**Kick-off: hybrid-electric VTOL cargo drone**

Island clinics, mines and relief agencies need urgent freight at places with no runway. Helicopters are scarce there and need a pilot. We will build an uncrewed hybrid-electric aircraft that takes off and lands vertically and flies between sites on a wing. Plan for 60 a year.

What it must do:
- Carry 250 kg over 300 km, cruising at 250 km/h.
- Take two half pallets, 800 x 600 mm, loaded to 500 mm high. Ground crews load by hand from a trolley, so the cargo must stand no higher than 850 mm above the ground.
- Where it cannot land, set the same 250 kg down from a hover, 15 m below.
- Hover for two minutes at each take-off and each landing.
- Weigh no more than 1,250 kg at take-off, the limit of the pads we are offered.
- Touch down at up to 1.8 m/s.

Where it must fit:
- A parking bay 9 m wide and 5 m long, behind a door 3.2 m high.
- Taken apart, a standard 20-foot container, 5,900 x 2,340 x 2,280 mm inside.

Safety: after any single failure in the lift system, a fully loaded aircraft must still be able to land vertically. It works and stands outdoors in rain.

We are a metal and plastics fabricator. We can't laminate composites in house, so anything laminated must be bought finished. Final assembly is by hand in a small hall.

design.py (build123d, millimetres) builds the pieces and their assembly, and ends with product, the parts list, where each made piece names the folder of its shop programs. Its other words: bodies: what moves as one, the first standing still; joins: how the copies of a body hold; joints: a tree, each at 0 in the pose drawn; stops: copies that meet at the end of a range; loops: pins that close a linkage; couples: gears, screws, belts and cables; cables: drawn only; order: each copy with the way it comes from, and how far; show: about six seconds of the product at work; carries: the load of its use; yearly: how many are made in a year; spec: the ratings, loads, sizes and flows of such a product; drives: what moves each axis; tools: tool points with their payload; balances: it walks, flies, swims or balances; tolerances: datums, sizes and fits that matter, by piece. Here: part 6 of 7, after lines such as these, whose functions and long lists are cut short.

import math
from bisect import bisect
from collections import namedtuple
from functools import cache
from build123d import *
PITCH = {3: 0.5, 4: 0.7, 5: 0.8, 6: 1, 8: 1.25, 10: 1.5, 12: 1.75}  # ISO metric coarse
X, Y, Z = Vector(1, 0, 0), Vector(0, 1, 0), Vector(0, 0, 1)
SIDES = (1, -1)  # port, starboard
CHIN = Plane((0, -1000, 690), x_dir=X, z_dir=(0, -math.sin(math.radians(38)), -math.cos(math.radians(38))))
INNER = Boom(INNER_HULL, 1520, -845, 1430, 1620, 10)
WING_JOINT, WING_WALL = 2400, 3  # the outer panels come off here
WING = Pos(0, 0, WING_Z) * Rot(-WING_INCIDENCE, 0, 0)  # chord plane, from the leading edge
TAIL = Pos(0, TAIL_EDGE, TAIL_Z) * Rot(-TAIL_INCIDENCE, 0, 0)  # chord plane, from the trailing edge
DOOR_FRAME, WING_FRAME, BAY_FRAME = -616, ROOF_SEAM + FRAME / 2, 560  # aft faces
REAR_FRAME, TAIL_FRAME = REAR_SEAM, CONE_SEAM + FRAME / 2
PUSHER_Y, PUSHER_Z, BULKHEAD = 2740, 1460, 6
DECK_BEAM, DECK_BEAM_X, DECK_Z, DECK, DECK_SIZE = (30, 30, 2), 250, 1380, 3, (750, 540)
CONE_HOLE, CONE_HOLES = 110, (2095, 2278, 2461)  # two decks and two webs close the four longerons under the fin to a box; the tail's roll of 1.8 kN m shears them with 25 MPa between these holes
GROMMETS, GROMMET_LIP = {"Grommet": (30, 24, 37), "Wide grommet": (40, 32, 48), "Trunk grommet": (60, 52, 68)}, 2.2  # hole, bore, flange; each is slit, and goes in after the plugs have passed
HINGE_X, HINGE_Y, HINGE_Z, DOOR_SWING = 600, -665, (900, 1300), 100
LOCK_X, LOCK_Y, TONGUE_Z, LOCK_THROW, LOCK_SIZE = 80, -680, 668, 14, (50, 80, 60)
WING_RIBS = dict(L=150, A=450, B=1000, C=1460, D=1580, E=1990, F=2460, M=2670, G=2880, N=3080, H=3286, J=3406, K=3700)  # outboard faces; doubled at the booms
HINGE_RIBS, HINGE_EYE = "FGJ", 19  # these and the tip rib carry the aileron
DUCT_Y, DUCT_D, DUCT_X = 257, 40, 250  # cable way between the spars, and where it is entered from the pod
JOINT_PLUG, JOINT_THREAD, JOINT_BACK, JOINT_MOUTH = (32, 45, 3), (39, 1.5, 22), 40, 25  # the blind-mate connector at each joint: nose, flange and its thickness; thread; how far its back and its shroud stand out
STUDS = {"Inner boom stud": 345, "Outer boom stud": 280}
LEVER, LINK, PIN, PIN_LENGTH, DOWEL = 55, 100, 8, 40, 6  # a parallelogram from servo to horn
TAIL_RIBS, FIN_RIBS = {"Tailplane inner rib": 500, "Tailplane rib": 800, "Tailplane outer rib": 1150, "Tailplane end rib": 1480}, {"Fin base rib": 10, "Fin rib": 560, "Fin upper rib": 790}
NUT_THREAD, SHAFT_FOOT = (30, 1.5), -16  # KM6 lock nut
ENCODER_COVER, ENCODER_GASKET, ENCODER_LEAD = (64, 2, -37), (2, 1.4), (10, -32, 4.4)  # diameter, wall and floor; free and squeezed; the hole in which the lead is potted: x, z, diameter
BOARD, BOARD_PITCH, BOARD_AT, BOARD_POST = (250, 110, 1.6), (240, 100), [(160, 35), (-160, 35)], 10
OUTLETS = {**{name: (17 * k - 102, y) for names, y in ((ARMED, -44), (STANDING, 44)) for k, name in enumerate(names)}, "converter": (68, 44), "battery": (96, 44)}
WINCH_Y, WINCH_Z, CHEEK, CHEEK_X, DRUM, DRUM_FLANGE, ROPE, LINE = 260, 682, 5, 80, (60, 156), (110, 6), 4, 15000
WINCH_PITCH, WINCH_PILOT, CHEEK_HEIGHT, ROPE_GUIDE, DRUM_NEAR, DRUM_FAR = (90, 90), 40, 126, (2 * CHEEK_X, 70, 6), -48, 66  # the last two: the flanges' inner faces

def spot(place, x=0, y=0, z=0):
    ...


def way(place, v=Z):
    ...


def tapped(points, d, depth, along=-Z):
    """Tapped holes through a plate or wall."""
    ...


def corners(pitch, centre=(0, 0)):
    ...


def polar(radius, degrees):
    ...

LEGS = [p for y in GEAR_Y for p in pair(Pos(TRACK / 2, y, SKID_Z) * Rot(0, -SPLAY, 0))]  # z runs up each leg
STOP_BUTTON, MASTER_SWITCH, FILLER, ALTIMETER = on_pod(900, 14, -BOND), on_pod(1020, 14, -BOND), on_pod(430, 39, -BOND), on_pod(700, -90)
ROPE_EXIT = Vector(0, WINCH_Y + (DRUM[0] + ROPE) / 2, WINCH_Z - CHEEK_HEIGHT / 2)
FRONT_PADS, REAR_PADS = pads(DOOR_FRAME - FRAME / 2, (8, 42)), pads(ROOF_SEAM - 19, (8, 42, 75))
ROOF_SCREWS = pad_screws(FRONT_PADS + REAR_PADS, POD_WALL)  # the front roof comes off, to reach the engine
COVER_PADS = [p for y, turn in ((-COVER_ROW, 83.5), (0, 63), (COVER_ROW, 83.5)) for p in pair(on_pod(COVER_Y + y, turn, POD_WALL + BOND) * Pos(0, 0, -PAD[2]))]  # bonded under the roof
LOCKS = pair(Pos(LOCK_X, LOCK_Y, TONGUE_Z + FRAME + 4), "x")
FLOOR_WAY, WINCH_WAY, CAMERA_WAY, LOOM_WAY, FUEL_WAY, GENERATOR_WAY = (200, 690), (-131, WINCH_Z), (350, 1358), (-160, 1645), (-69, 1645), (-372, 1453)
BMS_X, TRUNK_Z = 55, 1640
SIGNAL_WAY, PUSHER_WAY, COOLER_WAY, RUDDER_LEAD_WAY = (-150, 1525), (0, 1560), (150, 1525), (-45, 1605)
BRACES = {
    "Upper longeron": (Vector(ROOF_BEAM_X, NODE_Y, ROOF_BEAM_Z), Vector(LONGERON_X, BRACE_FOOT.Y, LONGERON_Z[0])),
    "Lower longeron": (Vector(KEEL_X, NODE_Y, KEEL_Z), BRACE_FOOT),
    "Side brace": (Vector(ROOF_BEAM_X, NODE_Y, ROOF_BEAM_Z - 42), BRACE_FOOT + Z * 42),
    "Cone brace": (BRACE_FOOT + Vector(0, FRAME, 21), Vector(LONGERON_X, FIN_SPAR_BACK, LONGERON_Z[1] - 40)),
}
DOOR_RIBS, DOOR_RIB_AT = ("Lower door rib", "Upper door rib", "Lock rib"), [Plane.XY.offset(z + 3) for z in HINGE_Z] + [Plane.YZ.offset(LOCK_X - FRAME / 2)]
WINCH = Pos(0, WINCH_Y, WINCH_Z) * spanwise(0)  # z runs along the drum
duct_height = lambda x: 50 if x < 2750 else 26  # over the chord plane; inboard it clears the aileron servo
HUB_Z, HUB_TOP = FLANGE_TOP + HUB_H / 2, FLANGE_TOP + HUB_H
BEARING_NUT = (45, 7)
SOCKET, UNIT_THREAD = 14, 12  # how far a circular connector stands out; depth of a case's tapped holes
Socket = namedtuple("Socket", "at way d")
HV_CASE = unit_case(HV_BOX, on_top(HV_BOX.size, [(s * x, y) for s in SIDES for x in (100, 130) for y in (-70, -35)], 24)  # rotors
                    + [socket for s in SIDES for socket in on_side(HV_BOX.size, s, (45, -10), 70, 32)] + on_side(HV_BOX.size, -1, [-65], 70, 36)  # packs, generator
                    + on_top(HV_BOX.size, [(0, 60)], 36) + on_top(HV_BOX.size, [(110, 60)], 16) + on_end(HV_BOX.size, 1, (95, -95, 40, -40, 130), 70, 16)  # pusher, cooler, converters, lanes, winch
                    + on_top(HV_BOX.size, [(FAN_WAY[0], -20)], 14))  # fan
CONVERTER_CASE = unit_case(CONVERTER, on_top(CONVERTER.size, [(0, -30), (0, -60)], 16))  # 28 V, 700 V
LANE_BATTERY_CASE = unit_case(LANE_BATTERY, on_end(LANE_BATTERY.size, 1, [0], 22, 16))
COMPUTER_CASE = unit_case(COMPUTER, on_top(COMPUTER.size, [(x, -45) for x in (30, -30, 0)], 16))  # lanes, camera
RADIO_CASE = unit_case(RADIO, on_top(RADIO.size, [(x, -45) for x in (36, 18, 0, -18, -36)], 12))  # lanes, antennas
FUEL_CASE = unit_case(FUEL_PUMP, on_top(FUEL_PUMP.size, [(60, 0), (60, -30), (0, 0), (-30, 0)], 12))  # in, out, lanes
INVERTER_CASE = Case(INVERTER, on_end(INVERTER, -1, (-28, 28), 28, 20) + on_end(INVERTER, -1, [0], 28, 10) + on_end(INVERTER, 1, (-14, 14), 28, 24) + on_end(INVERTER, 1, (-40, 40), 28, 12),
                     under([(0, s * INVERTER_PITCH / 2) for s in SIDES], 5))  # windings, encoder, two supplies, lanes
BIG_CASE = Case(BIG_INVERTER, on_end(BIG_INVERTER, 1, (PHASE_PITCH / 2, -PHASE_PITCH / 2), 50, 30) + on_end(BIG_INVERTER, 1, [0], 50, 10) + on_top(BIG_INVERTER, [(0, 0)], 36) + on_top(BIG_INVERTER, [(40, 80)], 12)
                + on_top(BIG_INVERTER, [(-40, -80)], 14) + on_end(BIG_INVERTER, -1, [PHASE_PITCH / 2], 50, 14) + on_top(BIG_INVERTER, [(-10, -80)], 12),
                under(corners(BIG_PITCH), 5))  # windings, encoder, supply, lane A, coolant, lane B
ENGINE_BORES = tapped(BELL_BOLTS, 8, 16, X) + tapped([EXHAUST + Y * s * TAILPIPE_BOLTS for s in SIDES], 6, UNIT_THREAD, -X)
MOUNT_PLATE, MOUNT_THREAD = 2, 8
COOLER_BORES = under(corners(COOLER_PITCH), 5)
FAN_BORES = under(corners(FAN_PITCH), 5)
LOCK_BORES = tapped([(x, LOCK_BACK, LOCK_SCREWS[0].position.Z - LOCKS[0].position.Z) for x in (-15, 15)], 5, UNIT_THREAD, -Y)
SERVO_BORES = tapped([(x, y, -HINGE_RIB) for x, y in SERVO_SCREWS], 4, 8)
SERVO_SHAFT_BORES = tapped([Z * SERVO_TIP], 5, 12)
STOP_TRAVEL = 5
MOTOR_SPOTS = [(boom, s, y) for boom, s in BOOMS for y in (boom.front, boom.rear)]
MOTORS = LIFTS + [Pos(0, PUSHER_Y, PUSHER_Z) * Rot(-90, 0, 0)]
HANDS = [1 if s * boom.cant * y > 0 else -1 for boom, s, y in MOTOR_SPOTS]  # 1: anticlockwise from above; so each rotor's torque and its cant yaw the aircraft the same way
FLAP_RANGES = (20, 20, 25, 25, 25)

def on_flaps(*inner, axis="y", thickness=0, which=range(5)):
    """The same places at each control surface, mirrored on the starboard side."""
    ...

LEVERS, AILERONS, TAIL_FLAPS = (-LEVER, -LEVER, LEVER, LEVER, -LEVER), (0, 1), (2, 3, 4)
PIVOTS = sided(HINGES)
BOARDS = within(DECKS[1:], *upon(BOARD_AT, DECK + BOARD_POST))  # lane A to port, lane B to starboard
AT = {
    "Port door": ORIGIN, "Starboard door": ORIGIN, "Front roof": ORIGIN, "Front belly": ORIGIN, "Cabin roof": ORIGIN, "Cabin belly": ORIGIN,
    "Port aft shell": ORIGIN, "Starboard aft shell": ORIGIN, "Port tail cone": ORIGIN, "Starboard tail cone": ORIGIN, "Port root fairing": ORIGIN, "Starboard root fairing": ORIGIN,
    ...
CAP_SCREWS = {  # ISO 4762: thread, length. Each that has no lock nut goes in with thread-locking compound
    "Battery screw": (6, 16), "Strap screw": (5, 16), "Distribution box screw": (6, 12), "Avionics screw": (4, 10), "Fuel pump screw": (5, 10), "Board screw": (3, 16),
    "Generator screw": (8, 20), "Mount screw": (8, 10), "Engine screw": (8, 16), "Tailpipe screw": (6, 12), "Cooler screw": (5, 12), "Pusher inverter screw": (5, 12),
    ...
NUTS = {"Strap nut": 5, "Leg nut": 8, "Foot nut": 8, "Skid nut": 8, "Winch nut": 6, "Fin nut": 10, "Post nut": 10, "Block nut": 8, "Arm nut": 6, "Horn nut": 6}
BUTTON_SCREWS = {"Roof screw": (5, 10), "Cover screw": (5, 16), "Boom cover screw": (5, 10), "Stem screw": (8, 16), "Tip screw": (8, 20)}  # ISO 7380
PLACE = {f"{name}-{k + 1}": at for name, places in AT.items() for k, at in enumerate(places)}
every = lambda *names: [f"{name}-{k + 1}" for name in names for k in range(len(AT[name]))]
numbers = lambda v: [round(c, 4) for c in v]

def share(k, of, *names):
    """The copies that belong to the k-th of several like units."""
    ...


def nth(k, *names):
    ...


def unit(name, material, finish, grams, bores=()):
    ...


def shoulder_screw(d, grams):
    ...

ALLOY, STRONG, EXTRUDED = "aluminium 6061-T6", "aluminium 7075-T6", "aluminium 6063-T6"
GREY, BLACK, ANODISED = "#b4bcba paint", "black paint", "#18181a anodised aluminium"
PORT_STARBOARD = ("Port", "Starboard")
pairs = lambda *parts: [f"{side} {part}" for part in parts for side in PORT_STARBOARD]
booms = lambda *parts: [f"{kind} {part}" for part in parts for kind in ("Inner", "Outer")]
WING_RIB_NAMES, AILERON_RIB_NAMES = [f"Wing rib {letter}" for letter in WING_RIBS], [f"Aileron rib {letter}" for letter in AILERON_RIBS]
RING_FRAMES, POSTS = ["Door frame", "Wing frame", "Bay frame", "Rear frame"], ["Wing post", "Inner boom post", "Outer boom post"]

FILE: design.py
MADE = {
    ("ASA", GREY): ["Front roof", "Front belly", "Cabin roof", "Cabin belly", "Avionics cover", "Centre upper skin", "Centre lower skin", "Tailplane upper skin", "Tailplane lower skin",
                    *pairs("door", "aft shell", "tail cone", "upper skin", "lower skin", "fin skin")],
    ("ASA", BLACK): booms("boom top", "boom bottom"),
    ("ASA", "grey plastic"): ["Centre nose strap", *pairs("nose strap", "rear strap", "cone strap")],
    ("ASA", "black plastic"): ["Front strut", *pairs("rear strut")],
    ("PC", "black plastic"): pairs("chin panel"),
    ("PA12", GREY): ["Fin cap", "Centre nose fairing", *pairs("nose fairing", "root fairing")],
    ("PA12", BLACK): ["Spinner", "Encoder cover", *booms("pylon"), *pairs("chin blister")],
    ("HDPE", "white plastic"): ["Fuel tank"],
    ("foam", "black rubber"): ["Roof seal", "Sill seal", "Seam seal", "Tank pad", "Encoder gasket", "Deck seal"],  # closed-cell sponge rubber, and fire-rated silicone sponge at the deck
    ("felt", "white fabric"): ["Roof liner"],  # a foil-faced blanket of silica fibre, 1,000 C
    ("FR4", "green"): ["Safety board", "Encoder board"],
    ("stainless steel 304", "stainless steel"): ["Heat shield", "Front shield", "Engine deck", "Tailpipe", "Tailpipe flange", "Exhaust collar", "Wear shoe"],
    ("alloy steel 42CrMo4", "blackened steel"): ["Motor shaft", "Lower liner", "Upper liner"],
    (ALLOY, ANODISED): ["Lift motor can", "Lift motor cap", "Pusher motor can", "Pusher motor cap", "Propeller plate", "Foot"],
    (STRONG, ANODISED): ["Servo arm"],
    (STRONG, GREY): ["Centre main spar"],  # too long for the anodising bath
    (STRONG, "anodised aluminium"): ["Outer main spar", "Tailplane spar", "Tail fitting", "Tail doubler", "Joiner nut plate", "Post nut plate", "Spar cap", "Clamp plate",
                                      "Front spar lug", "Rear spar lug", "Wing clamp plate", "Front gear plate", "Rear gear plate"],
    (ALLOY, BLACK): ["Skid", "Motor plate", "Motor cradle"],
    (EXTRUDED, GREY): ["Elevator", "Rudder", "Tailplane stub", "Fin stub"],
    (EXTRUDED, "aluminium"): ["Aileron edge", "Stringer"],
    (ALLOY, GREY): ["Wing tip rib", "Tailplane tip rib", "Aileron upper skin", "Aileron lower skin", "Aileron horn", "Tail horn"],
    (ALLOY, "aluminium"): [
        *RING_FRAMES, "Tail frame", "Fin frame", "Pusher bulkhead", "Keel beam", "Roof beam", "Deck beam", "Node plate", *BRACES, "Cone longeron", "Fin deck", "Cone web", "Screw pad", "Rear hatch", "Cargo floor",
        "Battery shelf", "Tank deck", "Tank chock", "Avionics deck", "Door rim", *DOOR_RIBS, "Hinge plate", "Gooseneck", "Lock tongue", "Front gear beam", "Rear gear beam", "Gear cleat", "Leg socket", "Leg collar",
        "Winch motor cheek", "Winch bearing cheek", "Winch drum", "Rope guide", "Centre rear spar", "Outer rear spar", "Tip spar", *WING_RIB_NAMES, "Wing joint rib", "Wing web", *POSTS,
        "Aileron spar", *AILERON_RIB_NAMES, "Tailplane root rib", *TAIL_RIBS, "Tailplane web", "Tip block",
        "Front fin spar", "Fin root rib", *FIN_RIBS, "Fin top plate", "Fin web", *booms("boom tube", "boom former"), "Magnet holder"],
}
BUSH = ("filled pa6 with solid lubricant", "dark grey plastic")
LOW_RING, TOP_RING = "angular contact ball bearing 7206 B-2RS, 30 x 62 x 16", "angular contact ball bearing 7207 B-2RS, 35 x 72 x 17"
SERVO_NAME, LOCK_NAME = "sealed brushless servo actuator 28 V 60 W, 200:1, 20 N m, absolute sensor, two 28 V and CAN inputs", "gear-motor bolt lock 28 V 12 W, 150 N, spring-locked, with bolt switch and hand release"
WINCH_NAME, MOUNT_NAME = "worm gear motor 700 V 1.1 kW, 40:1, 130 N m, with CAN drive, encoder and power-off brake", "rubber buffer mount 40 x 30 M8, two tapped holes"
STOP_NAME = "emergency stop button 22 mm, 40 mm head, twist release, 2 NC, one-piece body"
BOUGHT = {
    **{name: {"bought": f"ISO4762 M{d}x{length}", "finish": "blackened steel"} for name, (d, length) in CAP_SCREWS.items()},
    **{name: {"bought": f"ISO7040 M{d}", "finish": "blackened steel"} for name, d in NUTS.items()},
    **{name: {"bought": f"ROD M10x{length}"} for name, length in STUDS.items()},  # class 10.9, set with thread-locking compound
    **{name: {"bought": f"ISO7380 M{d}x{length}", **({"finish": "blackened steel"} if "Boom" in name else {})} for name, (d, length) in BUTTON_SCREWS.items()},
    "Horn set screw": {"bought": "ISO4026 M4x10"},
    "Stator screw": {**unit("set screw with dog point M8 x 12, ISO 4028, 45H", "alloy steel", "blackened steel", 3.2), "threads": [{"male": True, "d": 8, "pitch": PITCH[8], "from": [0, 0, 0], "to": [0, 0, -8]}]},
    "Rail screw": {"bought": "ISO10642 M5x12"}, "Shoe screw": {"bought": "ISO10642 M5x16"},
    **{name: {"bought": f"ISO2338 {PIN}x{PIN_LENGTH}"} for name in ("Root pin", "Tip pin", "Drum pin")},
    "Stop pin": {"bought": f"ISO2338 {PIN}x20"}, "Horn dowel": {"bought": f"ISO2338 {DOWEL}x20"},
    "Encoder magnet": unit("encoder magnet 6 x 3, diametrally magnetised, samarium-cobalt", "samarium-cobalt", "nickel", 0.7),
    **{name: unit("flanged plain bush 8 x 10 x 5.5, flange 15, plastic", *BUSH, 0.37) for name in ("Door bush", "Root bush", "Tip bush", "Hinge bush")},
    "Drum bush": unit("flanged composite bush 10 x 12 x 7, flange 18", "mild steel strip with sintered bronze and PTFE lining", "tin-plated steel", 2.87),
    "Stay pin": unit("detent pin 6 x 20 with ring, stainless, 17 kN double shear", "stainless steel 304", "stainless steel", 9.2),
    "Preload spring": {**unit("nested wave spring for bearing 62, 51 x 61 x 0.8, eight turns of four waves, free height 8.2, 3700 N at 7", "spring steel", "steel", 45), "flexible": True},
    "Lead seal": unit("sealing sleeve for cable 13 in a 16 mm hole, 10 long, silicone", "rubber", "black rubber", 1),
    "Door pivot": shoulder_screw(8, 11.1), "Drum pivot": shoulder_screw(10, 20.4),
    "Board spacer": unit("aluminium round spacer M3 x 10, plain, outside 6", "aluminium", "plain aluminium", 0.55),
    "Cover washer": unit("sealing washer M5, 5 x 10 x 1.5, EPDM", "rubber", "black rubber", 0.1),
    "Encoder spacer": unit("aluminium round spacer M3 x 3, plain, outside 6", "aluminium", "plain aluminium", 0.16),
    "Hinge rod": unit("precision ground rod 8 h9 x 1598, hard-anodised aluminium", "aluminium", "anodised aluminium", 215),
    "Main spar shim": unit("laminated shim strip 70 x 1.5, peelable in layers of 0.05, 390 long", "aluminium", "plain aluminium", 105),
    "Rear spar shim": unit("laminated shim strip 70 x 1.5, peelable in layers of 0.05, 130 long", "aluminium", "plain aluminium", 35),
    "Leg": unit("landing gear spring rod 45 x 935, unidirectional glass-epoxy, 1,100 MPa in bending", "glass fibre epoxy, unidirectional", "black plastic", 2870),
    **{f"{hand}-hand propeller": unit(f"two-blade fixed-pitch lift propeller 1240, {hand.lower()}-hand, carbon-epoxy, 4800 rpm", "carbon fibre epoxy", "black plastic", 1000) for hand in ("Left", "Right")},
    "Pusher propeller": unit("two-blade fixed-pitch pusher propeller 1400, carbon-epoxy, 3700 rpm", "carbon fibre epoxy", "black plastic", 1300),
    "Exhaust lagging": unit("exhaust sleeve for pipe 45, wall 11, 440 long, microporous silica, 1000 C, with steel ties", "silica fibre", "white fabric", 230),
    "Tank strap": unit("tie-down strap 30 mm, polyester, 5 kN, with ratchet buckle and two bolt-on ends", "polyester webbing", "black fabric", 190),
    "Fairlead": unit("hawse fairlead 150 x 62 for fibre rope, throat 118 x 14, polished, hard-anodised", "aluminium", ANODISED, 240),
    **{name: unit("large or penny washer ISO7093 M5, 15 x 1, zinc steel", "steel", "zinc steel", 1.2) for name in ("Arm washer", "Roof washer")},
    "Boom washer": unit("large or penny washer ISO7093 M5, 15 x 1, blackened steel", "steel", "blackened steel", 1.2),
    "Skid plug": unit("rubber end plug for tube dia. 70 x 2", "rubber", "black rubber", 45),
    **{name: {**unit(f"slit rubber grommet for a {hole} mm hole, {hole} x {bore}, 4 mm panel, NBR", "rubber", "black rubber", grams), "flexible": True} for (name, (hole, bore, _)), grams in zip(GROMMETS.items(), (5, 8, 12))},
    "Deck plug": {**unit("rubber blanking plug for a 32 mm hole, 3 mm panel, NBR", "rubber", "black rubber", 5), "flexible": True},
    "Servo hatch": {**unit("rubber blanking plug for a 110 mm hole, 2.5 to 3 mm panel", "rubber", "grey rubber", 28), "flexible": True},
    "Spinner sleeve": unit("aluminium round spacer M6 x 8, plain, outside 10", "aluminium", "plain aluminium", 1), "Spinner washer": {"bought": "ISO7089 M6"},
    "Cargo rail": unit("airline cargo track 34 x 11 x 1778, 25.4 pitch", "aluminium", "plain aluminium", 950),
    "Lower inner ring": unit(LOW_RING, "bearing steel", "steel", 100), "Lower outer ring": unit(LOW_RING, "bearing steel", "steel", 100),
    "Upper inner ring": unit(TOP_RING, "bearing steel", "steel", 140), "Upper outer ring": unit(TOP_RING, "bearing steel", "steel", 150),
    "Shaft seal": unit("rotary shaft seal 45 x 62 x 8, type A, fkm", "rubber", "black rubber", 25.1),
    "Shaft key": unit("parallel key DIN6885 A 10 x 8 x 50, steel C45", "steel C45", "steel", 30),
    "Bearing nut": {**unit("self-locking bearing nut KM6, M30x1.5", "steel", "steel", 43), "threads": [{"male": False, "d": NUT_THREAD[0], "pitch": NUT_THREAD[1], "from": [0, 0, 0], "to": [0, 0, BEARING_NUT[1]]}]},
    "Lift stator": unit("stator of frameless motor 166 x 100, 700 V, 105 N m for 4 minutes, 140 peak, 4400 rpm, two windings, with thermistors", "laminated silicon steel, copper", "copper", 6300),
    "Lift rotor": unit("magnet rotor 132 x 100 of frameless motor 166 x 100, keyed bore 34", "steel ring with neodymium magnets", "nickel", 3400),
    "Pusher stator": unit("liquid-cooled stator of frameless motor 232 x 66, 700 V 90 kW, 260 N m, two windings, with thermistors", "laminated silicon steel, copper", "copper", 10000),
    "Pusher rotor": unit("magnet rotor 182 x 66 of frameless motor 232 x 66, keyed bore 34", "steel ring with neodymium magnets", "nickel", 4400),
    "Lift inverter": unit("air-cooled motor inverter 700 V, two isolated sensorless channels of 50 A on two supplies, two 28 V and CAN inputs, inputs for encoder and thermistors", "aluminium", ANODISED, 2000, INVERTER_CASE.bores),
    "Pusher inverter": unit("liquid-cooled motor inverter 700 V, two channels of 110 A, two 28 V and CAN inputs", "aluminium", "plain aluminium", 4200, BIG_CASE.bores),
    "Battery": unit("lithium-ion battery pack 700 V 5 kWh, 170 A peak, with BMS on two 28 V and CAN inputs, thermistors, fuse, contactors and precharge", "aluminium", "dark grey paint", 27500),
    "Distribution box": unit("sealed power distribution box 700 V 800 A, with contactors, fused outlets and insulation monitor", "aluminium", "plain aluminium", 7500, HV_CASE.bores),
    "Converter": unit("isolated DC-DC converter 700 V to 28 V 30 A, with blocking diode", "aluminium", "plain aluminium", 1300, CONVERTER_CASE.bores),
    "Lane battery": unit("LiFePO4 aircraft battery 26 V 4.6 Ah, 60 A peak, with BMS, thermistor, charge control and fuse", "aluminium", "dark grey paint", 1300, LANE_BATTERY_CASE.bores),
    "Master switch": unit("flush battery master switch with key, two poles, 48 V 100 A", "pa6", "black plastic", 160),
    "Pitot probe": unit("heated pitot-static probe 28 V 40 W, with air data sensors and CAN", "aluminium", "plain aluminium", 140),
    "Altimeter": unit("laser altimeter 22 x 53, 100 m, 28 V 2 W, CAN", "aluminium", "glossy black", 45),
    "Flight computer": unit("flight computer 28 V 15 W, with inertial unit, barometer and CAN", "aluminium", ANODISED, 650, COMPUTER_CASE.bores),
    "Radio": unit("datalink, satellite receiver and transponder 28 V 20 W", "aluminium", ANODISED, 550, RADIO_CASE.bores),
    "Fuel pump": unit("fuel module 28 V 50 W, two pumps, filter and shut-off valve", "aluminium", "plain aluminium", 1900, FUEL_CASE.bores),
    "Fuel filler": unit("flush dry-break fuel coupling with cap, overboard breather and bonding tab, for hose 25", "aluminium", "plain aluminium", 180),
    "Filler spigot": unit("spin-weld tank spigot for hose 25", "HDPE", "white plastic", 16), "Tank head": unit("spin-weld tank head with dip tube, level sender and roll-over vent valve", "HDPE", "white plastic", 90),
    "Antenna": unit("low-profile aircraft antenna 116 x 64", "plastic", "black plastic", 140),
    "Camera": unit("sealed bullet camera 22 x 53, 28 V 2 W", "aluminium", "glossy black", 45),
    "Stop button body": {**unit(STOP_NAME, "pa6", "black plastic", 30), "threads": [{"male": True, "d": 22, "pitch": 1.5, "from": [0, 0, -14], "to": [0, 0, -0.5]}]},
    "Stop button head": unit(STOP_NAME, "pa6", "red plastic", 14),
    "Stop button nut": {**unit("ring nut M22x1.5", "pa6", "grey plastic", 4), "threads": [{"male": False, "d": 22, "pitch": 1.5, "from": [0, 0, 0], "to": [0, 0, 6]}]},
    **{f"Wing {half}": {**unit(f"sealed blind-mate connector {half}, jam-nut mount M39, 4 contacts 1000 V 100 A, 8 signal contacts and interlock", "aluminium", "plain aluminium", 170),
                        "threads": [{"male": True, "d": JOINT_THREAD[0], "pitch": JOINT_THREAD[1], "from": [0, 0, -JOINT_THREAD[2]], "to": [0, 0, -0.5]}]} for half in ("socket", "plug")},
    **{name: {**unit("ring nut M39x1.5", "aluminium", "plain aluminium", 7), "threads": [{"male": False, "d": JOINT_THREAD[0], "pitch": JOINT_THREAD[1], "from": [0, 0, 0], "to": [0, 0, 6]}]} for name in ("Socket nut", "Plug nut")},

    "Engine": unit("petrol aircraft engine, two rotors, liquid-cooled, 115 kW, with water pump, jacketed silencer, flywheel coupling and control unit on two 28 V and CAN inputs", "aluminium", "plain aluminium", 68000, ENGINE_BORES),
    "Generator": unit("liquid-cooled permanent-magnet starter-generator with inverter, 700 V 110 kW, two 28 V and CAN inputs", "aluminium", ANODISED, 23000),
    "Cooler": unit("two-circuit cooler 500 x 330, 80 kW, with pump and guarded fan 700 V 3 kW, two 28 V and CAN inputs", "aluminium", "black paint", 11000, COOLER_BORES),
    "Bay fan": unit("guarded axial fan 170 x 60, 700 V 200 W, 0.27 m3/s at 350 Pa, spark-free", "aluminium", "black paint", 1100, FAN_BORES),
    "Header tank": unit("coolant expansion tank 0.8 l, with filler neck, 1.2 bar pressure cap and overflow", "aluminium", "plain aluminium", 330),
    "Mount plate": unit(MOUNT_NAME, "zinc steel", "zinc steel", 22.2, tapped([Vector()], 8, MOUNT_THREAD, Z)),
    "Mount rubber": {**unit(MOUNT_NAME, "rubber, 55 shore a", "black", 36.6), "flexible": True},
    "Lock case": unit(LOCK_NAME, "aluminium", "plain aluminium", 420, LOCK_BORES), "Lock bolt": unit(LOCK_NAME, "stainless steel", "stainless steel", 36),
    "Servo case": unit(SERVO_NAME, "aluminium", ANODISED, 620, SERVO_BORES), "Servo output": unit(SERVO_NAME, "steel", "steel", 70, SERVO_SHAFT_BORES),
    **{name: unit("link rod with two lined rod ends, bore 6, 100 between centres", "stainless steel", "stainless steel", grams) for name, grams in (("Pushrod", 38), ("Arm ball", 6), ("Horn ball", 6))},
    "Winch gearmotor": unit(WINCH_NAME, "aluminium", "dark grey paint", 5600), "Winch output": unit(WINCH_NAME, "steel", "steel", 850),
    "Cargo hook": unit("swivel load hook, 500 kg, that lets go when its load is set down", "steel", "blackened steel", 280),
}

# ---- What moves
ROTOR_NAMES = [f"{PORT_STARBOARD[s < 0].lower()} {'inner' if boom is INNER else 'outer'} {'front' if y < 0 else 'rear'} rotor" for boom, s, y in MOTOR_SPOTS] + ["pusher"]
FLAP_NAMES = ["port aileron", "starboard aileron", "port elevator", "starboard elevator", "rudder"]
DOOR_NAMES, LOCK_NAMES = ["port door", "starboard door"], ["port lock", "starboard lock"]
PROPELLERS = [f"{'Left' if hand > 0 else 'Right'}-hand propeller-{HANDS[:k + 1].count(hand)}" for k, hand in enumerate(HANDS)] + every("Pusher propeller")
CANS, CAPS, STATORS, ROTORS = (every(f"Lift {part}", f"Pusher {part}") for part in ("motor can", "motor cap", "stator", "rotor"))
SURFACES, HORNS = every("Aileron spar", "Elevator", "Rudder"), every("Aileron horn", "Tail horn")
ROOT_RIBS, TIP_RIBS = every("Tailplane root rib", "Fin root rib"), every("Wing tip rib", "Tailplane tip rib", "Fin top plate")
HINGE_LINES = on_flaps(Pos())
DOOR_SHELLS, CHINS, BLISTERS, STRUTS = *(every(*pairs(part)) for part in ("door", "chin panel", "chin blister")), every("Front strut", *pairs("rear strut"))
aileron_skins = lambda k: nth(k, "Aileron lower skin", "Aileron upper skin")
BODIES = {
    "airframe": every("Rear frame"),
    **{name: [ROTORS[k], PROPELLERS[k], *share(k, 9, "Motor shaft", "Shaft key", "Bearing nut", "Lower inner ring", "Upper inner ring", "Magnet holder", "Encoder magnet", "Propeller plate", "Propeller bolt")]
       + every("Spinner", "Spinner sleeve", "Spinner washer", "Spinner screw") * (k == 8) for k, name in enumerate(ROTOR_NAMES)},
    **{name: [SURFACES[k], HORNS[k], *nth(k, "Horn ball", "Horn pivot", "Horn nut")]
       + (nth(k, *AILERON_RIB_NAMES, "Aileron edge", "Hinge rod", "Horn set screw") + aileron_skins(k) if k in AILERONS else nth(k - 2, "Horn dowel", "Root pin", "Tip pin")) for k, name in enumerate(FLAP_NAMES)},
    **{f"{name} servo": nth(k, "Servo output", "Servo arm", "Arm washer", "Arm screw", "Arm ball", "Arm pivot", "Arm nut") for k, name in enumerate(FLAP_NAMES)},
    **{f"{name} rod": nth(k, "Pushrod") for k, name in enumerate(FLAP_NAMES)},
    **{name: [DOOR_SHELLS[k], CHINS[k], BLISTERS[k], *share(k, 2, "Door rim", *DOOR_RIBS, "Gooseneck", "Door bush", "Lock tongue", "Camera")] + every("Seam seal") * (k == 0) for k, name in enumerate(DOOR_NAMES)},
    **{name: nth(k, "Lock bolt") for k, name in enumerate(LOCK_NAMES)},
    "winch": every("Winch drum", "Winch output", "Drum pin", "Drum pivot"), "hook": every("Cargo hook"), "stop button": every("Stop button head"),
}


def joint(name, kind, at, axis, on="airframe", **more):
    return {"name": name, "type": kind, "on": on, "moves": name, "at": numbers(at), "axis": numbers(axis), **more}


ROPE_PER_DEGREE = math.pi * (DRUM[0] + ROPE) / 360
JOINTS = [
    *[joint(name, "hinge", spot(at, z=HUB_Z), way(at) * hand) for name, at, hand in zip(ROTOR_NAMES, MOTORS, HANDS + [-1])],
    *[joint(name, "hinge", at.position, way(at), range=[-swing, swing]) for name, at, swing in zip(FLAP_NAMES, HINGE_LINES, FLAP_RANGES)],
    *[joint(f"{name} servo", "hinge", at.position, way(at)) for name, at in zip(FLAP_NAMES, AT["Servo case"])],
    *[joint(f"{name} rod", "hinge", at.position, way(at), f"{name} servo") for name, at in zip(FLAP_NAMES, AT["Arm pivot"])],
    *[joint(name, "slide", at.position, Z, range=[0, LOCK_THROW]) for name, at in zip(LOCK_NAMES, LOCKS)],
    *[joint(name, "hinge", at.position, Z * s, range=[0, DOOR_SWING], after={lock: LOCK_THROW}, holds_by="hand") for name, lock, at, s in zip(DOOR_NAMES, LOCK_NAMES, PIVOTS[::2], SIDES)],
    joint("winch", "hinge", WINCH.position, -X),
    joint("hook", "cord", ROPE_EXIT, -Z, range=[0, LINE]),
    joint("stop button", "slide", STOP_BUTTON.position, -way(STOP_BUTTON), range=[0, STOP_TRAVEL], holds_by=every("Stop button body", "Stop button head")),
]
DRIVES = [
    *[{"joint": name, "by": [STATORS[k], ROTORS[k]], "rated": 105, "peak": 140, "speed": 4400 * 6, "brake": False} for k, name in enumerate(ROTOR_NAMES[:8])],
    {"joint": "pusher", "by": [STATORS[8], ROTORS[8]], "rated": 260, "peak": 320, "speed": 3400 * 6, "brake": False},
    *[{"joint": name, "by": nth(k, "Servo case", "Servo output"), "rated": 20, "peak": 40, "speed": 60, "brake": False} for k, name in enumerate(FLAP_NAMES)],
    *[{"joint": name, "by": nth(k, "Lock case", "Lock bolt"), "rated": 150, "peak": 200, "speed": 20, "brake": False} for k, name in enumerate(LOCK_NAMES)],
    {"joint": "winch", "by": every("Winch gearmotor", "Winch output"), "rated": 130, "peak": 200, "speed": 360, "brake": True},
]


# ---- What holds. The 6061 frame is TIG welded and the tank's fittings are spin-welded; skins, ribs and all 7075 are bonded with toughened epoxy
def join(kind, these, those):
    return [[a, b, kind] for a in these for b in those]


def match(kind, these, those):
    """Each of these to the one of those that it belongs to."""
    return [[a, those[k * len(those) // len(these)], kind] for k, a in enumerate(these)]


BOOM_TUBES, BOOM_TOPS, BOOM_BOTTOMS, PYLONS, FORMERS = (every(*booms(part)) for part in ("boom tube", "boom top", "boom bottom", "pylon", "boom former"))
CENTRE_RIBS, OUTER_RIBS = ([name for name, x in zip(WING_RIB_NAMES, WING_RIBS.values()) if (x > WING_JOINT) == outer] for outer in (False, True))
outer_skins = lambda k: every(f"{PORT_STARBOARD[k]} lower skin", f"{PORT_STARBOARD[k]} upper skin")
FIN_RIB_COPIES = sorted(every("Fin root rib", *FIN_RIBS, "Fin top plate"), key=lambda copy: PLACE[copy].position.Z)
CENTRE_SKIN_COPIES, TAILPLANE_SKINS, FIN_SKIN_COPIES = every("Centre lower skin", "Centre upper skin"), every("Tailplane lower skin", "Tailplane upper skin"), every(*pairs("fin skin"))
NOSE_FAIRINGS, AFT_COPIES, CONE_COPIES = every("Centre nose fairing", *pairs("nose fairing")), every(*pairs("aft shell")), every(*pairs("tail cone"))
POD_PADS, ROOF_PADS, BOOM_PADS = (every("Screw pad")[a:b] for a, b in ((0, len(ROOF_SCREWS)), (len(ROOF_SCREWS), len(ROOF_SCREWS + COVER_PADS)), (len(ROOF_SCREWS + COVER_PADS), None)))
POST_COPIES, REAR_STRAPS, CONE_STRAPS = every(*POSTS), every(*pairs("rear strap")), every(*pairs("cone strap"))


def outer_panel_joins(k):
    part, skins = lambda *names: share(k, 2, *names), outer_skins(k)
    return [
        *join("glue", part(*OUTER_RIBS[:-1]), part("Outer main spar", "Outer rear spar")), *join("glue", part(*OUTER_RIBS[-3:], "Wing tip rib", "Outer main spar"), part("Tip spar")),
        *join("glue", part(*OUTER_RIBS, "Wing tip rib", "Wing web") + every(f"{PORT_STARBOARD[k]} nose strap"), skins), *join("glue", part(*OUTER_RIBS[1:]), part("Wing web")), [*skins, "glue"],
        *join("glue", part("Joiner nut plate", "Post nut plate", "Outer boom post", "Main spar shim"), part("Outer main spar")), *join("glue", part("Rear spar shim"), part("Outer rear spar")),
        *match("press", part("Hinge bush"), part(*[f"Wing rib {letter}" for letter in HINGE_RIBS])),
        *join("glue", part("Aileron horn", *AILERON_RIB_NAMES), part("Aileron spar") + aileron_skins(k)), *join("glue", part("Aileron spar", "Aileron edge"), aileron_skins(k)),
    ]


JOINS = [
    *join("weld", every("Keel beam", "Roof beam", "Deck beam"), every(*RING_FRAMES)),
    *join("weld", every("Front gear beam"), every(*RING_FRAMES[:2])), *join("weld", every("Rear gear beam"), every(*RING_FRAMES[2:])),
    *[pair for end in ("Front", "Rear") for pair in join("glue", every(f"{end} gear plate"), every(f"{end} gear beam", "Keel beam"))],
    *join("weld", every("Tank deck", "Avionics deck"), every("Deck beam")), *join("weld", every("Tank chock"), every("Tank deck")),
    *join("weld", every("Battery shelf"), every(*RING_FRAMES[:2])), *join("glue", every("Engine deck"), every("Deck beam", "Deck seal")),
    *join("weld", every("Winch motor cheek", "Winch bearing cheek"), every("Wing frame", "Bay frame", "Rope guide")),
    *join("weld", every("Hinge plate"), every("Door frame")),
    *join("weld", every("Node plate"), every("Rear frame")), *match("weld", every("Node plate"), every("Roof beam", "Keel beam")),
    *match("weld", every("Upper longeron", "Lower longeron"), every("Node plate")), *match("weld", every("Side brace"), every("Node plate")[:2]),
    *join("weld", every(*BRACES, "Cone longeron", "Fin deck", "Cone web"), every("Tail frame")), *join("weld", every("Cone brace", "Cone longeron", "Fin deck", "Cone web"), every("Fin frame")),
    *join("weld", every("Cone longeron"), every("Pusher bulkhead")), *match("weld", every("Cone longeron"), every("Fin deck")), *[pair for k in (0, 1) for pair in join("weld", every("Cone longeron")[k::2], nth(k, "Cone web"))],
    *join("weld", every("Tank deck"), every(*RING_FRAMES[1:3])),
    *join("weld", POD_PADS[:len(FRONT_PADS)], every("Door frame")), *join("weld", POD_PADS[len(FRONT_PADS):], every("Wing frame")), *match("weld", BOOM_PADS, FORMERS),
    *join("weld", every("Tailpipe", "Exhaust collar"), every("Tailpipe flange")), *join("tie", every("Exhaust lagging"), every("Tailpipe")),
    *join("weld", every("Filler spigot", "Tank head"), every("Fuel tank")),
    *[pair for name in ("Gooseneck", "Lock tongue", *DOOR_RIBS) for pair in match("weld", every(name), every("Door rim"))],
    *match("weld", every("Motor cradle"), BOOM_TUBES), *match("weld", every("Motor cradle"), every("Motor plate")),
    *match("glue", FORMERS, BOOM_TUBES),  # a weld would take the tube's temper where it is bent most
    *join("glue", every("Front belly"), every("Door frame", "Wing frame", "Cabin belly", "Sill seal")), *join("glue", every("Antenna", "Roof seal", "Roof liner"), every("Front roof")),
    *join("glue", every("Cabin roof", "Cabin belly"), every(*RING_FRAMES[1:3]) + REAR_STRAPS + AFT_COPIES),
    *join("glue", every("Cabin roof"), every("Cabin belly", "Fuel filler", "Master switch", *pairs("root fairing")) + ROOF_PADS), *join("glue", every("Altimeter"), every("Cabin belly")),
    *join("glue", REAR_STRAPS, every("Rear frame")), *join("glue", CONE_STRAPS, every("Tail frame")), *match("glue", REAR_STRAPS, AFT_COPIES), *match("glue", CONE_STRAPS, AFT_COPIES), *match("glue", CONE_STRAPS, CONE_COPIES),
    *join("glue", CONE_COPIES, every("Fin frame", "Pusher bulkhead")), *match("glue", AFT_COPIES, CONE_COPIES), *match("glue", every("Tank pad"), every("Tank chock")),
    [*AFT_COPIES, "glue"], [*CONE_COPIES, "glue"], *join("glue", NOSE_FAIRINGS, every("Centre upper skin")),
    *[pair for name in DOOR_RIBS for pair in match("glue", every(name), DOOR_SHELLS)], *join("glue", every("Seam seal"), DOOR_SHELLS[:1]),
    *match("rests", every("Stay pin"), every("Hinge plate")[::2]),  # its sprung ball, which is left out, keeps it in its hole
    *match("glue", every("Door rim"), DOOR_SHELLS), *match("glue", CHINS, DOOR_SHELLS), *match("glue", BLISTERS, CHINS), *match("glue", every("Camera"), DOOR_SHELLS),
    *match("glue", STRUTS, every("Leg")),
    *join("glue", every(*CENTRE_RIBS, "Wing joint rib"), every("Centre main spar", "Centre rear spar") + CENTRE_SKIN_COPIES), *join("glue", every("Centre nose strap"), CENTRE_SKIN_COPIES), [*CENTRE_SKIN_COPIES, "glue"],
    *[pair for k in (0, 1) for pair in match("glue", share(k, 2, "Stringer"), CENTRE_SKIN_COPIES[::-1]) + join("glue", share(k, 2, "Stringer"), nth(k, *CENTRE_RIBS)) + outer_panel_joins(k)],
    *join("glue", every("Spar cap", "Front spar lug", "Rear spar lug") + POST_COPIES[:4], every("Centre main spar")), *match("glue", every("Wing clamp plate"), every("Roof beam")), *join("glue", every("Pitot probe"), CENTRE_SKIN_COPIES[:1]),
    *join("glue", every("Tailplane root rib", *TAIL_RIBS), every("Tailplane spar") + TAILPLANE_SKINS), *join("glue", every("Tail doubler", "Tip block"), every("Tailplane spar")),
    *join("glue", every("Tailplane web"), TAILPLANE_SKINS), *[pair for name in TAIL_RIBS for pair in match("glue", every(name), every("Tailplane web"))], [*TAILPLANE_SKINS, "glue"],
    *join("glue", every("Tailplane stub"), every("Tailplane root rib")), *join("glue", every("Fin stub"), every("Fin root rib")),
    *join("glue", FIN_RIB_COPIES + every("Fin deck"), every("Front fin spar")), *join("glue", FIN_SKIN_COPIES, FIN_RIB_COPIES + every("Fin web")), *join("glue", FIN_RIB_COPIES[2:4], every("Fin web")),
    [*FIN_SKIN_COPIES, "glue"], *join("glue", every("Fin cap"), every("Fin top plate")),
    *match("glue", FORMERS, BOOM_TOPS), *match("glue", PYLONS, BOOM_TOPS),
    *match("glue", every("Magnet holder"), every("Motor shaft")), *match("glue", every("Encoder magnet"), every("Magnet holder")),
    *match("press", STATORS, CANS), *match("press", every("Shaft seal"), CAPS), *match("press", every("Upper liner"), CAPS), *match("press", every("Lower liner"), CANS),
    *match("press", every("Upper outer ring"), every("Upper liner")), *match("press", every("Lead seal"), CANS[:8]), *match("glue", every("Encoder gasket"), CANS),
    *match("press", every("Upper inner ring"), every("Motor shaft")), *match("press", every("Lower inner ring"), every("Motor shaft")),
    *match("press", every("Root pin"), SURFACES[2:]), *match("press", every("Tip pin"), SURFACES[2:]), *match("press", every("Root pin"), HORNS[2:]), *match("press", every("Servo arm"), every("Servo output")),
    *match("press", every("Horn dowel"), SURFACES[2:]), *match("press", every("Horn dowel"), HORNS[2:]),
    *match("press", every("Root bush"), ROOT_RIBS), *match("press", every("Tip bush"), TIP_RIBS),
    *match("press", every("Door bush"), every("Gooseneck")), *match("press", every("Stop pin"), every("Hinge plate")), *match("press", every("Skid plug"), every("Skid")),
    *join("press", every("Drum pin"), every("Winch drum", "Winch output")), *join("press", every("Drum bush"), every("Winch bearing cheek")),
]


# ---- Order of assembly
def put(copies, source=None, travel=0, **more):
    step = {"put": [copies] if isinstance(copies, str) else list(copies), **more}
    return [{**step, "from": numbers(source), "travel": travel} if source else step]


def singly(copies, source, travel):
    return [step for copy in copies for step in put(copy, source, travel)]


def moved(copies, *moves):
    return put(copies, path=[numbers(move) for move in moves])


def by_the_bay(copies, side, *moves):
    """In at the nose and across the cargo bay, to a place at its side."""
    return moved(copies, *moves, -X * side * 250, -Y * 1900)


def axially(copies, travel=0, sense=1):
    """Screws, pins and bushes, each along its own axis."""
    steps = {}
    for copy in copies:
        steps.setdefault(tuple(numbers(way(PLACE[copy]) * sense)), []).append(copy)
    reach = lambda copy: travel or CAP_SCREWS.get(copy.rsplit("-", 1)[0], (0, 16))[1] + 4
    return [step for axis, group in steps.items() for step in put(group, Vector(axis), max(map(reach, group)))]


def aside(name, *steps):
    return [{"group": name, "steps": [step for some in steps for step in some]}]


def build_motor(k):
    up, part = way(MOTORS[k]), lambda *names: share(k, 9, *names)
    return [
        *aside(f"shaft {k + 1}", put(CAPS[k]), put(part("Upper liner"), -up, 25), put(part("Shaft seal"), up, 20), put(part("Motor shaft"), up, 190), put(part("Upper inner ring", "Upper outer ring"), -up, 170),
               axially(part("Shaft key"), 20), put(ROTORS[k], -up, 150), put(part("Lower inner ring", "Lower outer ring"), -up, 40), put(part("Bearing nut"), -up, 25),
               put(part("Magnet holder"), -up, 20), put(part("Encoder magnet"), -up, 10)),
        *aside(f"motor {k + 1}", put(CANS[k]), put(part("Lower liner"), up, 150), put(STATORS[k], up, 130), axially(part("Stator screw")), put(share(k, 8, "Lead seal"), -up, 15) * (k < 8),
               put(part("Preload spring"), up, 150), put(f"@shaft {k + 1}", up, 170), axially(part("Motor cap screw")), put(part("Encoder gasket"), -up, 10),
               put(part("Encoder spacer"), -up, 10), put(part("Encoder board"), -up, 20), put(part("Encoder cover"), -up, 20), axially(part("Encoder screw"))),
    ]


def build_boom(b):
    front, middle, rear = FORMERS[3 * b:3 * b + 3]
    cradles, motors = share(b, 4, "Motor cradle"), (2 * b, 2 * b + 1)
    return aside(f"boom {b + 1}", put(BOOM_TUBES[b]), put(middle, Y, 1200), put([front, cradles[1], cradles[0]], -Y, 300), put([rear, cradles[2], cradles[3]], Y, 300),
                 axially(BOOM_PADS[6 * b:6 * b + 6], 20), axially(share(b, 4, "Motor plate"), 40), put(share(b, 4, "Lift inverter"), Z, 120), axially(share(b, 4, "Inverter screw"), 110),
                 put(BOOM_TOPS[b], Z, 200), put(PYLONS[b], Z, 80), *[put(f"@motor {k + 1}", way(MOTORS[k]), 80) for k in motors], axially([c for k in motors for c in share(k, 9, "Motor screw")]))


UP_WING, AFT_WING, UP_TAIL = way(WING), way(WING, Y), way(TAIL)


def build_surface(k):
    out = way(HINGE_LINES[k])
    if k in AILERONS:
        return aside(FLAP_NAMES[k], put(SURFACES[k]), put(nth(k, *AILERON_RIB_NAMES), AFT_WING, 40), put(HORNS[k], -out, 20), put(aileron_skins(k)[0], (Y * 3 - Z).normalized(), 200),
                     put(nth(k, "Aileron edge"), UP_WING, 30), put(aileron_skins(k)[1], UP_WING, 80))
    pins = put(nth(k - 2, "Root pin"), -out, 45) + put(nth(k - 2, "Tip pin"), out, 45)
    # A slip pin in the hinge holes lines the horn up while its dowel is pressed through both, flush
    return aside(FLAP_NAMES[k], put(SURFACES[k]), put(HORNS[k], -out, 20), put(nth(k - 2, "Horn dowel"), -out, 25), pins * (k < 4))


def fit_servo(k, leave):
    out, part = way(HINGE_LINES[k]), lambda *names: share(k, 5, *names)
    return (moved(part("Servo case", "Servo output"), -out * 16, leave * 120) + axially(part("Servo screw")) + put(part("Servo arm"), out, 20)
            + put(part("Arm washer"), out, 10) + axially(part("Arm screw")))


def fit_pushrod(k):
    return put(nth(k, "Pushrod", "Arm ball", "Horn ball"), way(HINGE_LINES[k]), 30) + axially(nth(k, "Arm pivot", "Horn pivot")) + axially(nth(k, "Arm nut", "Horn nut"))


def build_outer_panel(k):
    out, part = X * SIDES[k], lambda *names: share(k, 2, *names)
    return aside(f"outer panel {k + 1}", put(part("Outer main spar")), put(part("Joiner nut plate"), -out, 340), put(part("Post nut plate"), out, 120),
                 put(part(*OUTER_RIBS[:-3]), out, 1000), put(part("Tip spar"), -Y, 50), put(part(*OUTER_RIBS[-3:]), out, 750), put(part("Outer rear spar"), -out, 1400), put(part("Main spar shim", "Rear spar shim"), -out, 330),
                 put(every(f"{PORT_STARBOARD[k]} nose strap"), -AFT_WING, 50), put(part("Wing web"), AFT_WING, 40), axially(part("Hinge bush"), 10), axially(part("Wing plug"), 50), axially(part("Plug nut"), 50),
                 put(outer_skins(k)[0], -UP_WING, 100), put(part("Outer boom post"), -Z, 50), put(outer_skins(k)[1], UP_WING, 150),
                 put(part("Wing tip rib"), out, 20), axially(nth(k, "Tip bush"), 10), put(f"@{FLAP_NAMES[k]}", AFT_WING, 120), put(part("Hinge rod"), out, 1620), axially(part("Horn set screw")))


def build_door(k):
    part = lambda *names: share(k, 2, *names)
    return aside(DOOR_NAMES[k], put(part("Door rim")), put(part("Gooseneck", "Lock tongue"), Y, 50), put(part(*DOOR_RIBS), -Y, 50), axially(part("Door bush"), 10), put(DOOR_SHELLS[k], -Y, 260),
                 put(CHINS[k], CHIN.z_dir, 200), put(BLISTERS[k], -Z, 60), axially(part("Camera"), 70), put(every("Seam seal"), -X, 20) * (k == 0))


def build_gear(k):
    plates, part = every(("Front gear plate", "Rear gear plate")[k]), lambda *names: share(k, 2, *names)
    return aside(f"gear {k + 1}", put(plates[1]), put(part("Leg socket", "Leg collar"), Y, 20), put(plates[0], Y, 20), axially(part("Block bolt")), axially(part("Block nut")))


def fit_gear(k, travel):
    part = lambda *names: share(k, 2, *names)
    return put(every(("Front gear beam", "Rear gear beam")[k]), -Y, 20) + put(f"@gear {k + 1}", -Y, travel) + put(part("Gear cleat"), Z, 70) + axially(part("Cleat bolt"))


def fit_leg(k):
    down = -way(LEGS[k])
    return put(nth(k, "Leg"), down, 300) + axially(nth(k, "Leg bolt")) + by_the_bay(nth(k, "Leg nut"), SIDES[k % 2], Y * 28) + put(STRUTS[k], down, 760) + put(nth(k, "Foot"), down, 80)


ORDER = [
    *[step for k in range(9) for step in build_motor(k)], *[step for b in range(4) for step in build_boom(b)], *[step for k in range(5) for step in build_surface(k)],
    *build_outer_panel(0), *build_outer_panel(1), *build_door(0), *build_door(1), *build_gear(0), *build_gear(1),
    *aside("centre wing", put(every("Centre main spar")), *[put(nth(k, *CENTRE_RIBS, "Wing joint rib"), X * s, 2300) for k, s in enumerate(SIDES)], put(every("Centre rear spar"), X, 4900),
           put(every("Spar cap", "Front spar lug", "Rear spar lug"), Z, 100), axially(every("Lug bolt")), fit_servo(0, Z), fit_servo(1, Z), axially(every("Wing socket"), 50), axially(every("Socket nut"), 50),
           *[put(copy, way(PLACE[copy], X), 30) for copy in every("Stringer")], put(every("Centre nose strap"), -AFT_WING, 50),
           put(every("Centre lower skin"), -UP_WING, 120), put(POST_COPIES[:4], -Z, 60), put(every("Centre upper skin"), UP_WING, 180), singly(NOSE_FAIRINGS, Z, 100)),
    *aside("tailplane", put(every("Tailplane spar")), axially(every("Tip block"), 25), put(every("Tail doubler"), -Y, 20), put(every("Tail fitting"), -Y, 20), axially(every("Tail bolt"), 100),
           *[put(nth(k, "Tailplane root rib", *TAIL_RIBS), X * s, 1400) for k, s in enumerate(SIDES)], axially(every("Root bush")[:2], 10), put(every("Tailplane web"), way(TAIL, Y), 5),
           fit_servo(2, Z), fit_servo(3, Z), put(every("Tailplane stub"), Y, 50), put(TAILPLANE_SKINS[0], -Z, 220), put(TAILPLANE_SKINS[1], UP_TAIL, 100),
           *[put(f"@{FLAP_NAMES[k]}", way(HINGE_LINES[k]), 1400) + fit_pushrod(k) + put(nth(k, "Tip bush"), way(HINGE_LINES[k]), 10) + put(TIP_RIBS[k], way(HINGE_LINES[k]), 20) for k in (2, 3)],
           axially(every("Tip screw"), 25)),
    *aside("roof", put(every("Front roof")), put(every("Roof liner"), -Z, 450), put(every("Roof seal"), -Y, 20), axially(every("Antenna"), 70)),
    *aside("front wall", put(every("Door frame")), put(every("Front shield"), Y, 20), axially(share(1, 2, "Shield screw"))),
    *aside("tray", put(every("Engine deck")), put(every("Deck seal"), Z, 20)),
    *aside("cabin roof", put(every("Cabin roof")), axially(ROOF_PADS, 20, -1)),
    *aside("exhaust", put(every("Tailpipe")), put(every("Exhaust lagging"), -X, 450), put(every("Exhaust collar"), -X, 450), put(every("Tailpipe flange"), -X, 20)),
    *aside("power unit", put(every("Engine")), put(every("Generator"), -X, 36), axially(every("Generator screw"))),
    *aside("tank", put(every("Fuel tank")), axially(every("Filler spigot"), 20), axially(every("Tank head"), 230)),
    # The pod's skeleton is welded up in its fixture, from the rear frame forward and aft
    *put(every("Rear frame")), *put(every("Keel beam", "Roof beam", "Deck beam"), -Y, 20),
    *fit_gear(1, 1900), *put(every("Bay frame"), -Y, 1400),
    *put(every("Winch motor cheek", "Winch bearing cheek"), -Y, 50), *put(every("Rope guide"), -Z, 30), *put(every("Wing frame"), -Y, 800),
    *put(every("Heat shield"), -Y, 700), *axially(share(0, 2, "Shield screw")), *fit_gear(0, 700), *put(every("Battery shelf"), -Y, 700),
    *put("@front wall", -Y, 150), *put(every("Hinge plate"), -Y, 50), *axially(POD_PADS, 40), *put(every("Tank deck", "Avionics deck"), X, 900), *put(every("Tank chock"), Z, 50),
    *put(every("Node plate"), Y, 20), *put(every(*list(BRACES)[:3]), Y, 50), *put(every("Tail frame"), Y, 50), *put(every("Cone longeron", "Cone brace"), Y, 50), *put("Fin deck-2", X, 300), *put("Fin deck-1", Z, 50),
    *[step for k, s in enumerate(SIDES) for step in put(nth(k, "Cone web"), X * s, 30)], *put(every("Fin frame"), Y, 200), *put(every("Pusher bulkhead"), Y, 50),
    # What is bonded or bolted to it comes after the welding
    *put(every("Front fin spar"), Z, 330), *moved("Fin bolt-1", -Y * 110, -Z * 500), *moved("Fin bolt-2", -Y * 110, X * 500), *axially(every("Fin nut")), *singly(FIN_RIB_COPIES, Z, 1050), *put(every("Fin web"), Y, 5),
    *put("@tray", X, 1300), *put(every("Wing clamp plate"), -Z, 30), *put(every("Tank pad"), Z, 80),
    # Winch, locks, floor and equipment go in while the sides are open
    *axially(every(*GROMMETS), 10), *moved(every("Drum bush"), -X * 10, Z * 300, -Y * 1200), *moved(every("Winch drum"), Z * 300, -Y * 1200), *axially(every("Drum pivot"), 30), *put(every("Winch gearmotor", "Winch output"), -X, 50),
    *[step for k, (_, z) in enumerate(corners(WINCH_PITCH)) for step in moved(nth(k, "Winch screw"), -X * 30, Z * math.copysign(300, z), -Y * 1200)],
    *moved(every("Winch nut"), X * 14, Z * 300, -Y * 1200), *moved(every("Drum pin"), Z * 300, -Y * 1200),
    *singly([nth(k, "Lock case", "Lock bolt") for k in (0, 1)], -Y, 50), *axially(every("Lock screw")),
    *put(every("Cargo floor"), -Y, 1900), *put(every("Cargo rail"), Z, 50), *axially(every("Rail screw")),
    *put(every("Rear hatch"), -Y, 1900), *axially(every("Hatch screw")), *put(every("Bay fan"), Z, 480), *axially(every("Fan screw")),
    *[step for k, s in enumerate(SIDES) for step in put(share(k, 2, "Battery"), X * s, 260) + by_the_bay(share(k, 2, "Battery screw"), s, Z * 20)],
    *put("@tank", Z, 480), *put(every("Converter", "Lane battery"), Z, 40), *put(every("Fuel pump", "Distribution box", "Flight computer", "Radio", "Board spacer"), Z, 480), *put(every("Tank strap", "Safety board"), Z, 480),
    *moved(every("Distribution box screw", "Avionics screw", "Fuel pump screw"), -Z * 150, -Y * 1900), *axially(every("Board screw", "Strap screw")), *axially(every("Strap nut")),
    *put(every("Header tank"), -Y, 50), *axially(every("Header tank screw")),
    *put(every("Pusher inverter", "Cooler"), -Y, 200), *axially(every("Cooler screw")),
    *[step for copy in every("Pusher inverter screw") for step in moved(copy, Y * (CONE_HOLES[0] - TAIL_FRAME), Z * (PUSHER_Z - PLACE[copy].position.Z), X * math.copysign(700, PLACE[copy].position.X))],
    *singly([share(k, 4, "Mount plate", "Mount rubber") for k in range(4)], Z, 50), *axially(every("Mount screw"), 70),
    *put("@power unit", Z, 480), *axially(every("Engine screw")),
    *put("@motor 9", Y, 80), *axially(share(8, 9, "Motor screw")),
    # Fin and rudder
    *axially(nth(2, "Root bush") + nth(4, "Tip bush"), 10), *fit_servo(4, X), *put("@rudder", Y, 60), *put(nth(2, "Root pin"), -Z, 45), *put(nth(2, "Tip pin"), Z, 50),
    *put(every("Fin stub"), Y, 60), *put(every("Fin cap"), Z, 30),
    *[step for k, s in enumerate(SIDES) for step in put([REAR_STRAPS[k], CONE_STRAPS[k]], X * s, 650) + put(CONE_COPIES[k], X * s, 500)],
    *put(every("Port fin skin"), X, 100), *put(every("Starboard fin skin"), -X, 100), *fit_pushrod(4),
    *put("@tailplane", Z, 190), *axially(every("Stem screw"), 40),
    # Belly and landing gear
    *singly(every("Cabin belly", "Front belly"), -Z, 550), *put(every("Fairlead"), -Z, 40), *axially(every("Fairlead screw")), *put(every("Cargo hook"), -Z, 100), *axially(every("Altimeter"), 60),
    *[step for k in range(4) for step in fit_leg(k)], *axially(every("Foot bolt")), *axially(every("Foot nut")),
    *[step for k, s in enumerate(SIDES) for step in put(nth(k, "Skid"), X * s, 100)], *axially(every("Skid bolt")), *axially(every("Skid nut")), *axially(every("Skid plug"), 30),
    *put(every("Wear shoe"), -Z, 20), *axially(every("Shoe screw")), *put(every("Sill seal"), -Y, 50),
    # Cabin roof, wing, doors, engine cover, booms, and last the propellers
    *put("@cabin roof", Z, 800), *[step for k, s in enumerate(SIDES) for step in put(AFT_COPIES[k], X * s, 700)], *axially(every("Fuel filler", "Master switch"), 70),
    *put(every("Stop button body", "Stop button head"), way(STOP_BUTTON), 60), *axially(every("Stop button nut"), 50), *put(every(*pairs("root fairing")), Z, 150),
    *put(every("Avionics cover"), Z, 60), *axially(every("Cover washer"), 10), *axially(every("Cover screw")), *put("@centre wing", Z, 260),
    *[step for k, s in enumerate(SIDES) for step in by_the_bay(share(k, 2, "Wing bolt"), s, -Z * 500) + by_the_bay(every("Deck plug")[k::2], s, -Z * 100)],
    *[step for k in (0, 1) for step in put(f"@{DOOR_NAMES[k]}", -Y, 250, aside={f"Lock bolt-{k + 1}": [0, 0, LOCK_THROW]})],
    *[step for k, s in enumerate(SIDES) for step in moved(share(k, 2, "Door pivot", "Stop pin", "Stay pin"), Z * 45, -X * s * 260, Z * 1000)],
    *put("@roof", Z, 800), *axially(every("Roof washer"), 10), *axially(every("Roof screw")), *put("@exhaust", X, 430), *axially(every("Tailpipe screw"), 430),
    *[step for k, s in enumerate(SIDES) for step in put(f"@outer panel {k + 1}", X * s, 400) + fit_pushrod(k)], *axially(every("Joiner bolt"), 50),
    *singly([f"@boom {b + 1}" for b in range(4)], -Z, 300), *put(every("Clamp plate"), -Z, 30), *put(every("Inner boom stud", "Outer boom stud"), -Z, 350), *axially(every("Post nut")),
    *put(BOOM_BOTTOMS, -Z, 200), *axially(every("Boom washer"), 10), *axially(every("Boom cover screw")), *axially(every("Servo hatch"), 10), *axially(every("Pitot probe"), 20),
    *[step for k, at in enumerate(MOTORS) for step in put(PROPELLERS[k], way(at), 40)], *axially(every("Propeller plate"), 20), *axially(every("Propeller bolt")),
    *put(every("Spinner"), Y, 30), *[step for name in ("sleeve", "washer", "screw") for step in axially(every(f"Spinner {name}"), 140)],
]


# ---- Cables and hoses
def cable(d, finish, *points):
    """Straight runs joined by bends of three diameters. A point lies on the airframe unless a body's name comes with it."""
    bodies = [p[0] if isinstance(p[0], str) else "airframe" for p in map(tuple, points)]
    at = [Vector(p[1] if isinstance(p[0], str) else p) for p in map(tuple, points)]
    runs = [(b - a).normalized() for a, b in zip(at, at[1:])]
    need = [0] + [3.2 * d * math.tan(math.radians(a.get_angle(b)) / 2) + 3 for a, b in zip(runs, runs[1:])] + [0]
    route = []
    for k, run in enumerate(runs):
        room = min(1, ((at[k + 1] - at[k]).length - 1) / max(need[k] + need[k + 1], 1))
        route += [[bodies[k], numbers(at[k] + run * need[k] * room), numbers(run)], [bodies[k + 1], numbers(at[k + 1] - run * need[k + 1] * room), numbers(run)]]
    return {"d": d, "finish": finish, "through": route}


def lead(place, socket, run):
    """A plug's mouth, and the first corner of its cable."""
    return [spot(place, *(socket.at + socket.way * reach)) for reach in (SOCKET, SOCKET + run)]


def rise(place, socket, z):
    return lead(place, socket, z - spot(place, *socket.at).Z - SOCKET)


def outlet(lane, name, z):
    return rise(BOARDS[lane], Socket(Vector(*OUTLETS[name], BOARD[2] + 10 - SOCKET), Z, 10), z)


POWER, SIGNAL, HOSE = "orange rubber", "grey rubber", "black rubber"
HV, LOOM_Z = AT["Distribution box"][0], 1535
hv = lambda k, z: rise(HV, HV_CASE.sockets[k], z)
passing = lambda at, *ys, dx=0, dz=0: [(at[0] + dx, y, at[1] + dz) for y in ys]  # along the pod, through a way
bundled = lambda k, r=8: dict(zip(("dx", "dz"), polar(r, 45 * k)))  # its place among the cables that share a grommet
encoder_lead = lambda at, start: [spot(at, ENCODER_LEAD[0], y, ENCODER_LEAD[1]) for y in (start, 3)]  # through its cover, to the board's plug
AFT_WALL, TAIL_WALL_YS = (REAR_FRAME - 90, REAR_FRAME + 90), (TAIL_FRAME - 70, TAIL_FRAME + 70)
to_aft = lambda lane, name, k: outlet(lane, name, LOOM_Z + 6 * k) + passing(SIGNAL_WAY, *AFT_WALL, **bundled(k))

to_front = lambda k, end=-50: passing((LOOM_WAY[0] - 30, 1585), 760, **bundled(k)) + passing(LOOM_WAY, BAY_FRAME + 50, end, **bundled(k))
duct = lambda x, a, b: spot(WING, x, DUCT_Y, duct_height(abs(x))) + Vector(0, b, -a)
wall = lambda lane, name, s, y, z: [(s * (DECK_SIZE[0] / 2 + 17), y, z)] + outlet(lane, name, z)[::-1]  # up past the edge of the avionics deck


def trunk(s, a, b, end, start=700):
    """Over the tank, up into the wing and along its duct; a and b give the cable's place in the bundle."""
    x, y = s * (DUCT_X + a), duct(0, a, b).Y
    return [(x, start, TRUNK_Z + b), (x, y, TRUNK_Z + b), (x, y, duct(0, a, b).Z), duct(s * end, a, b)]
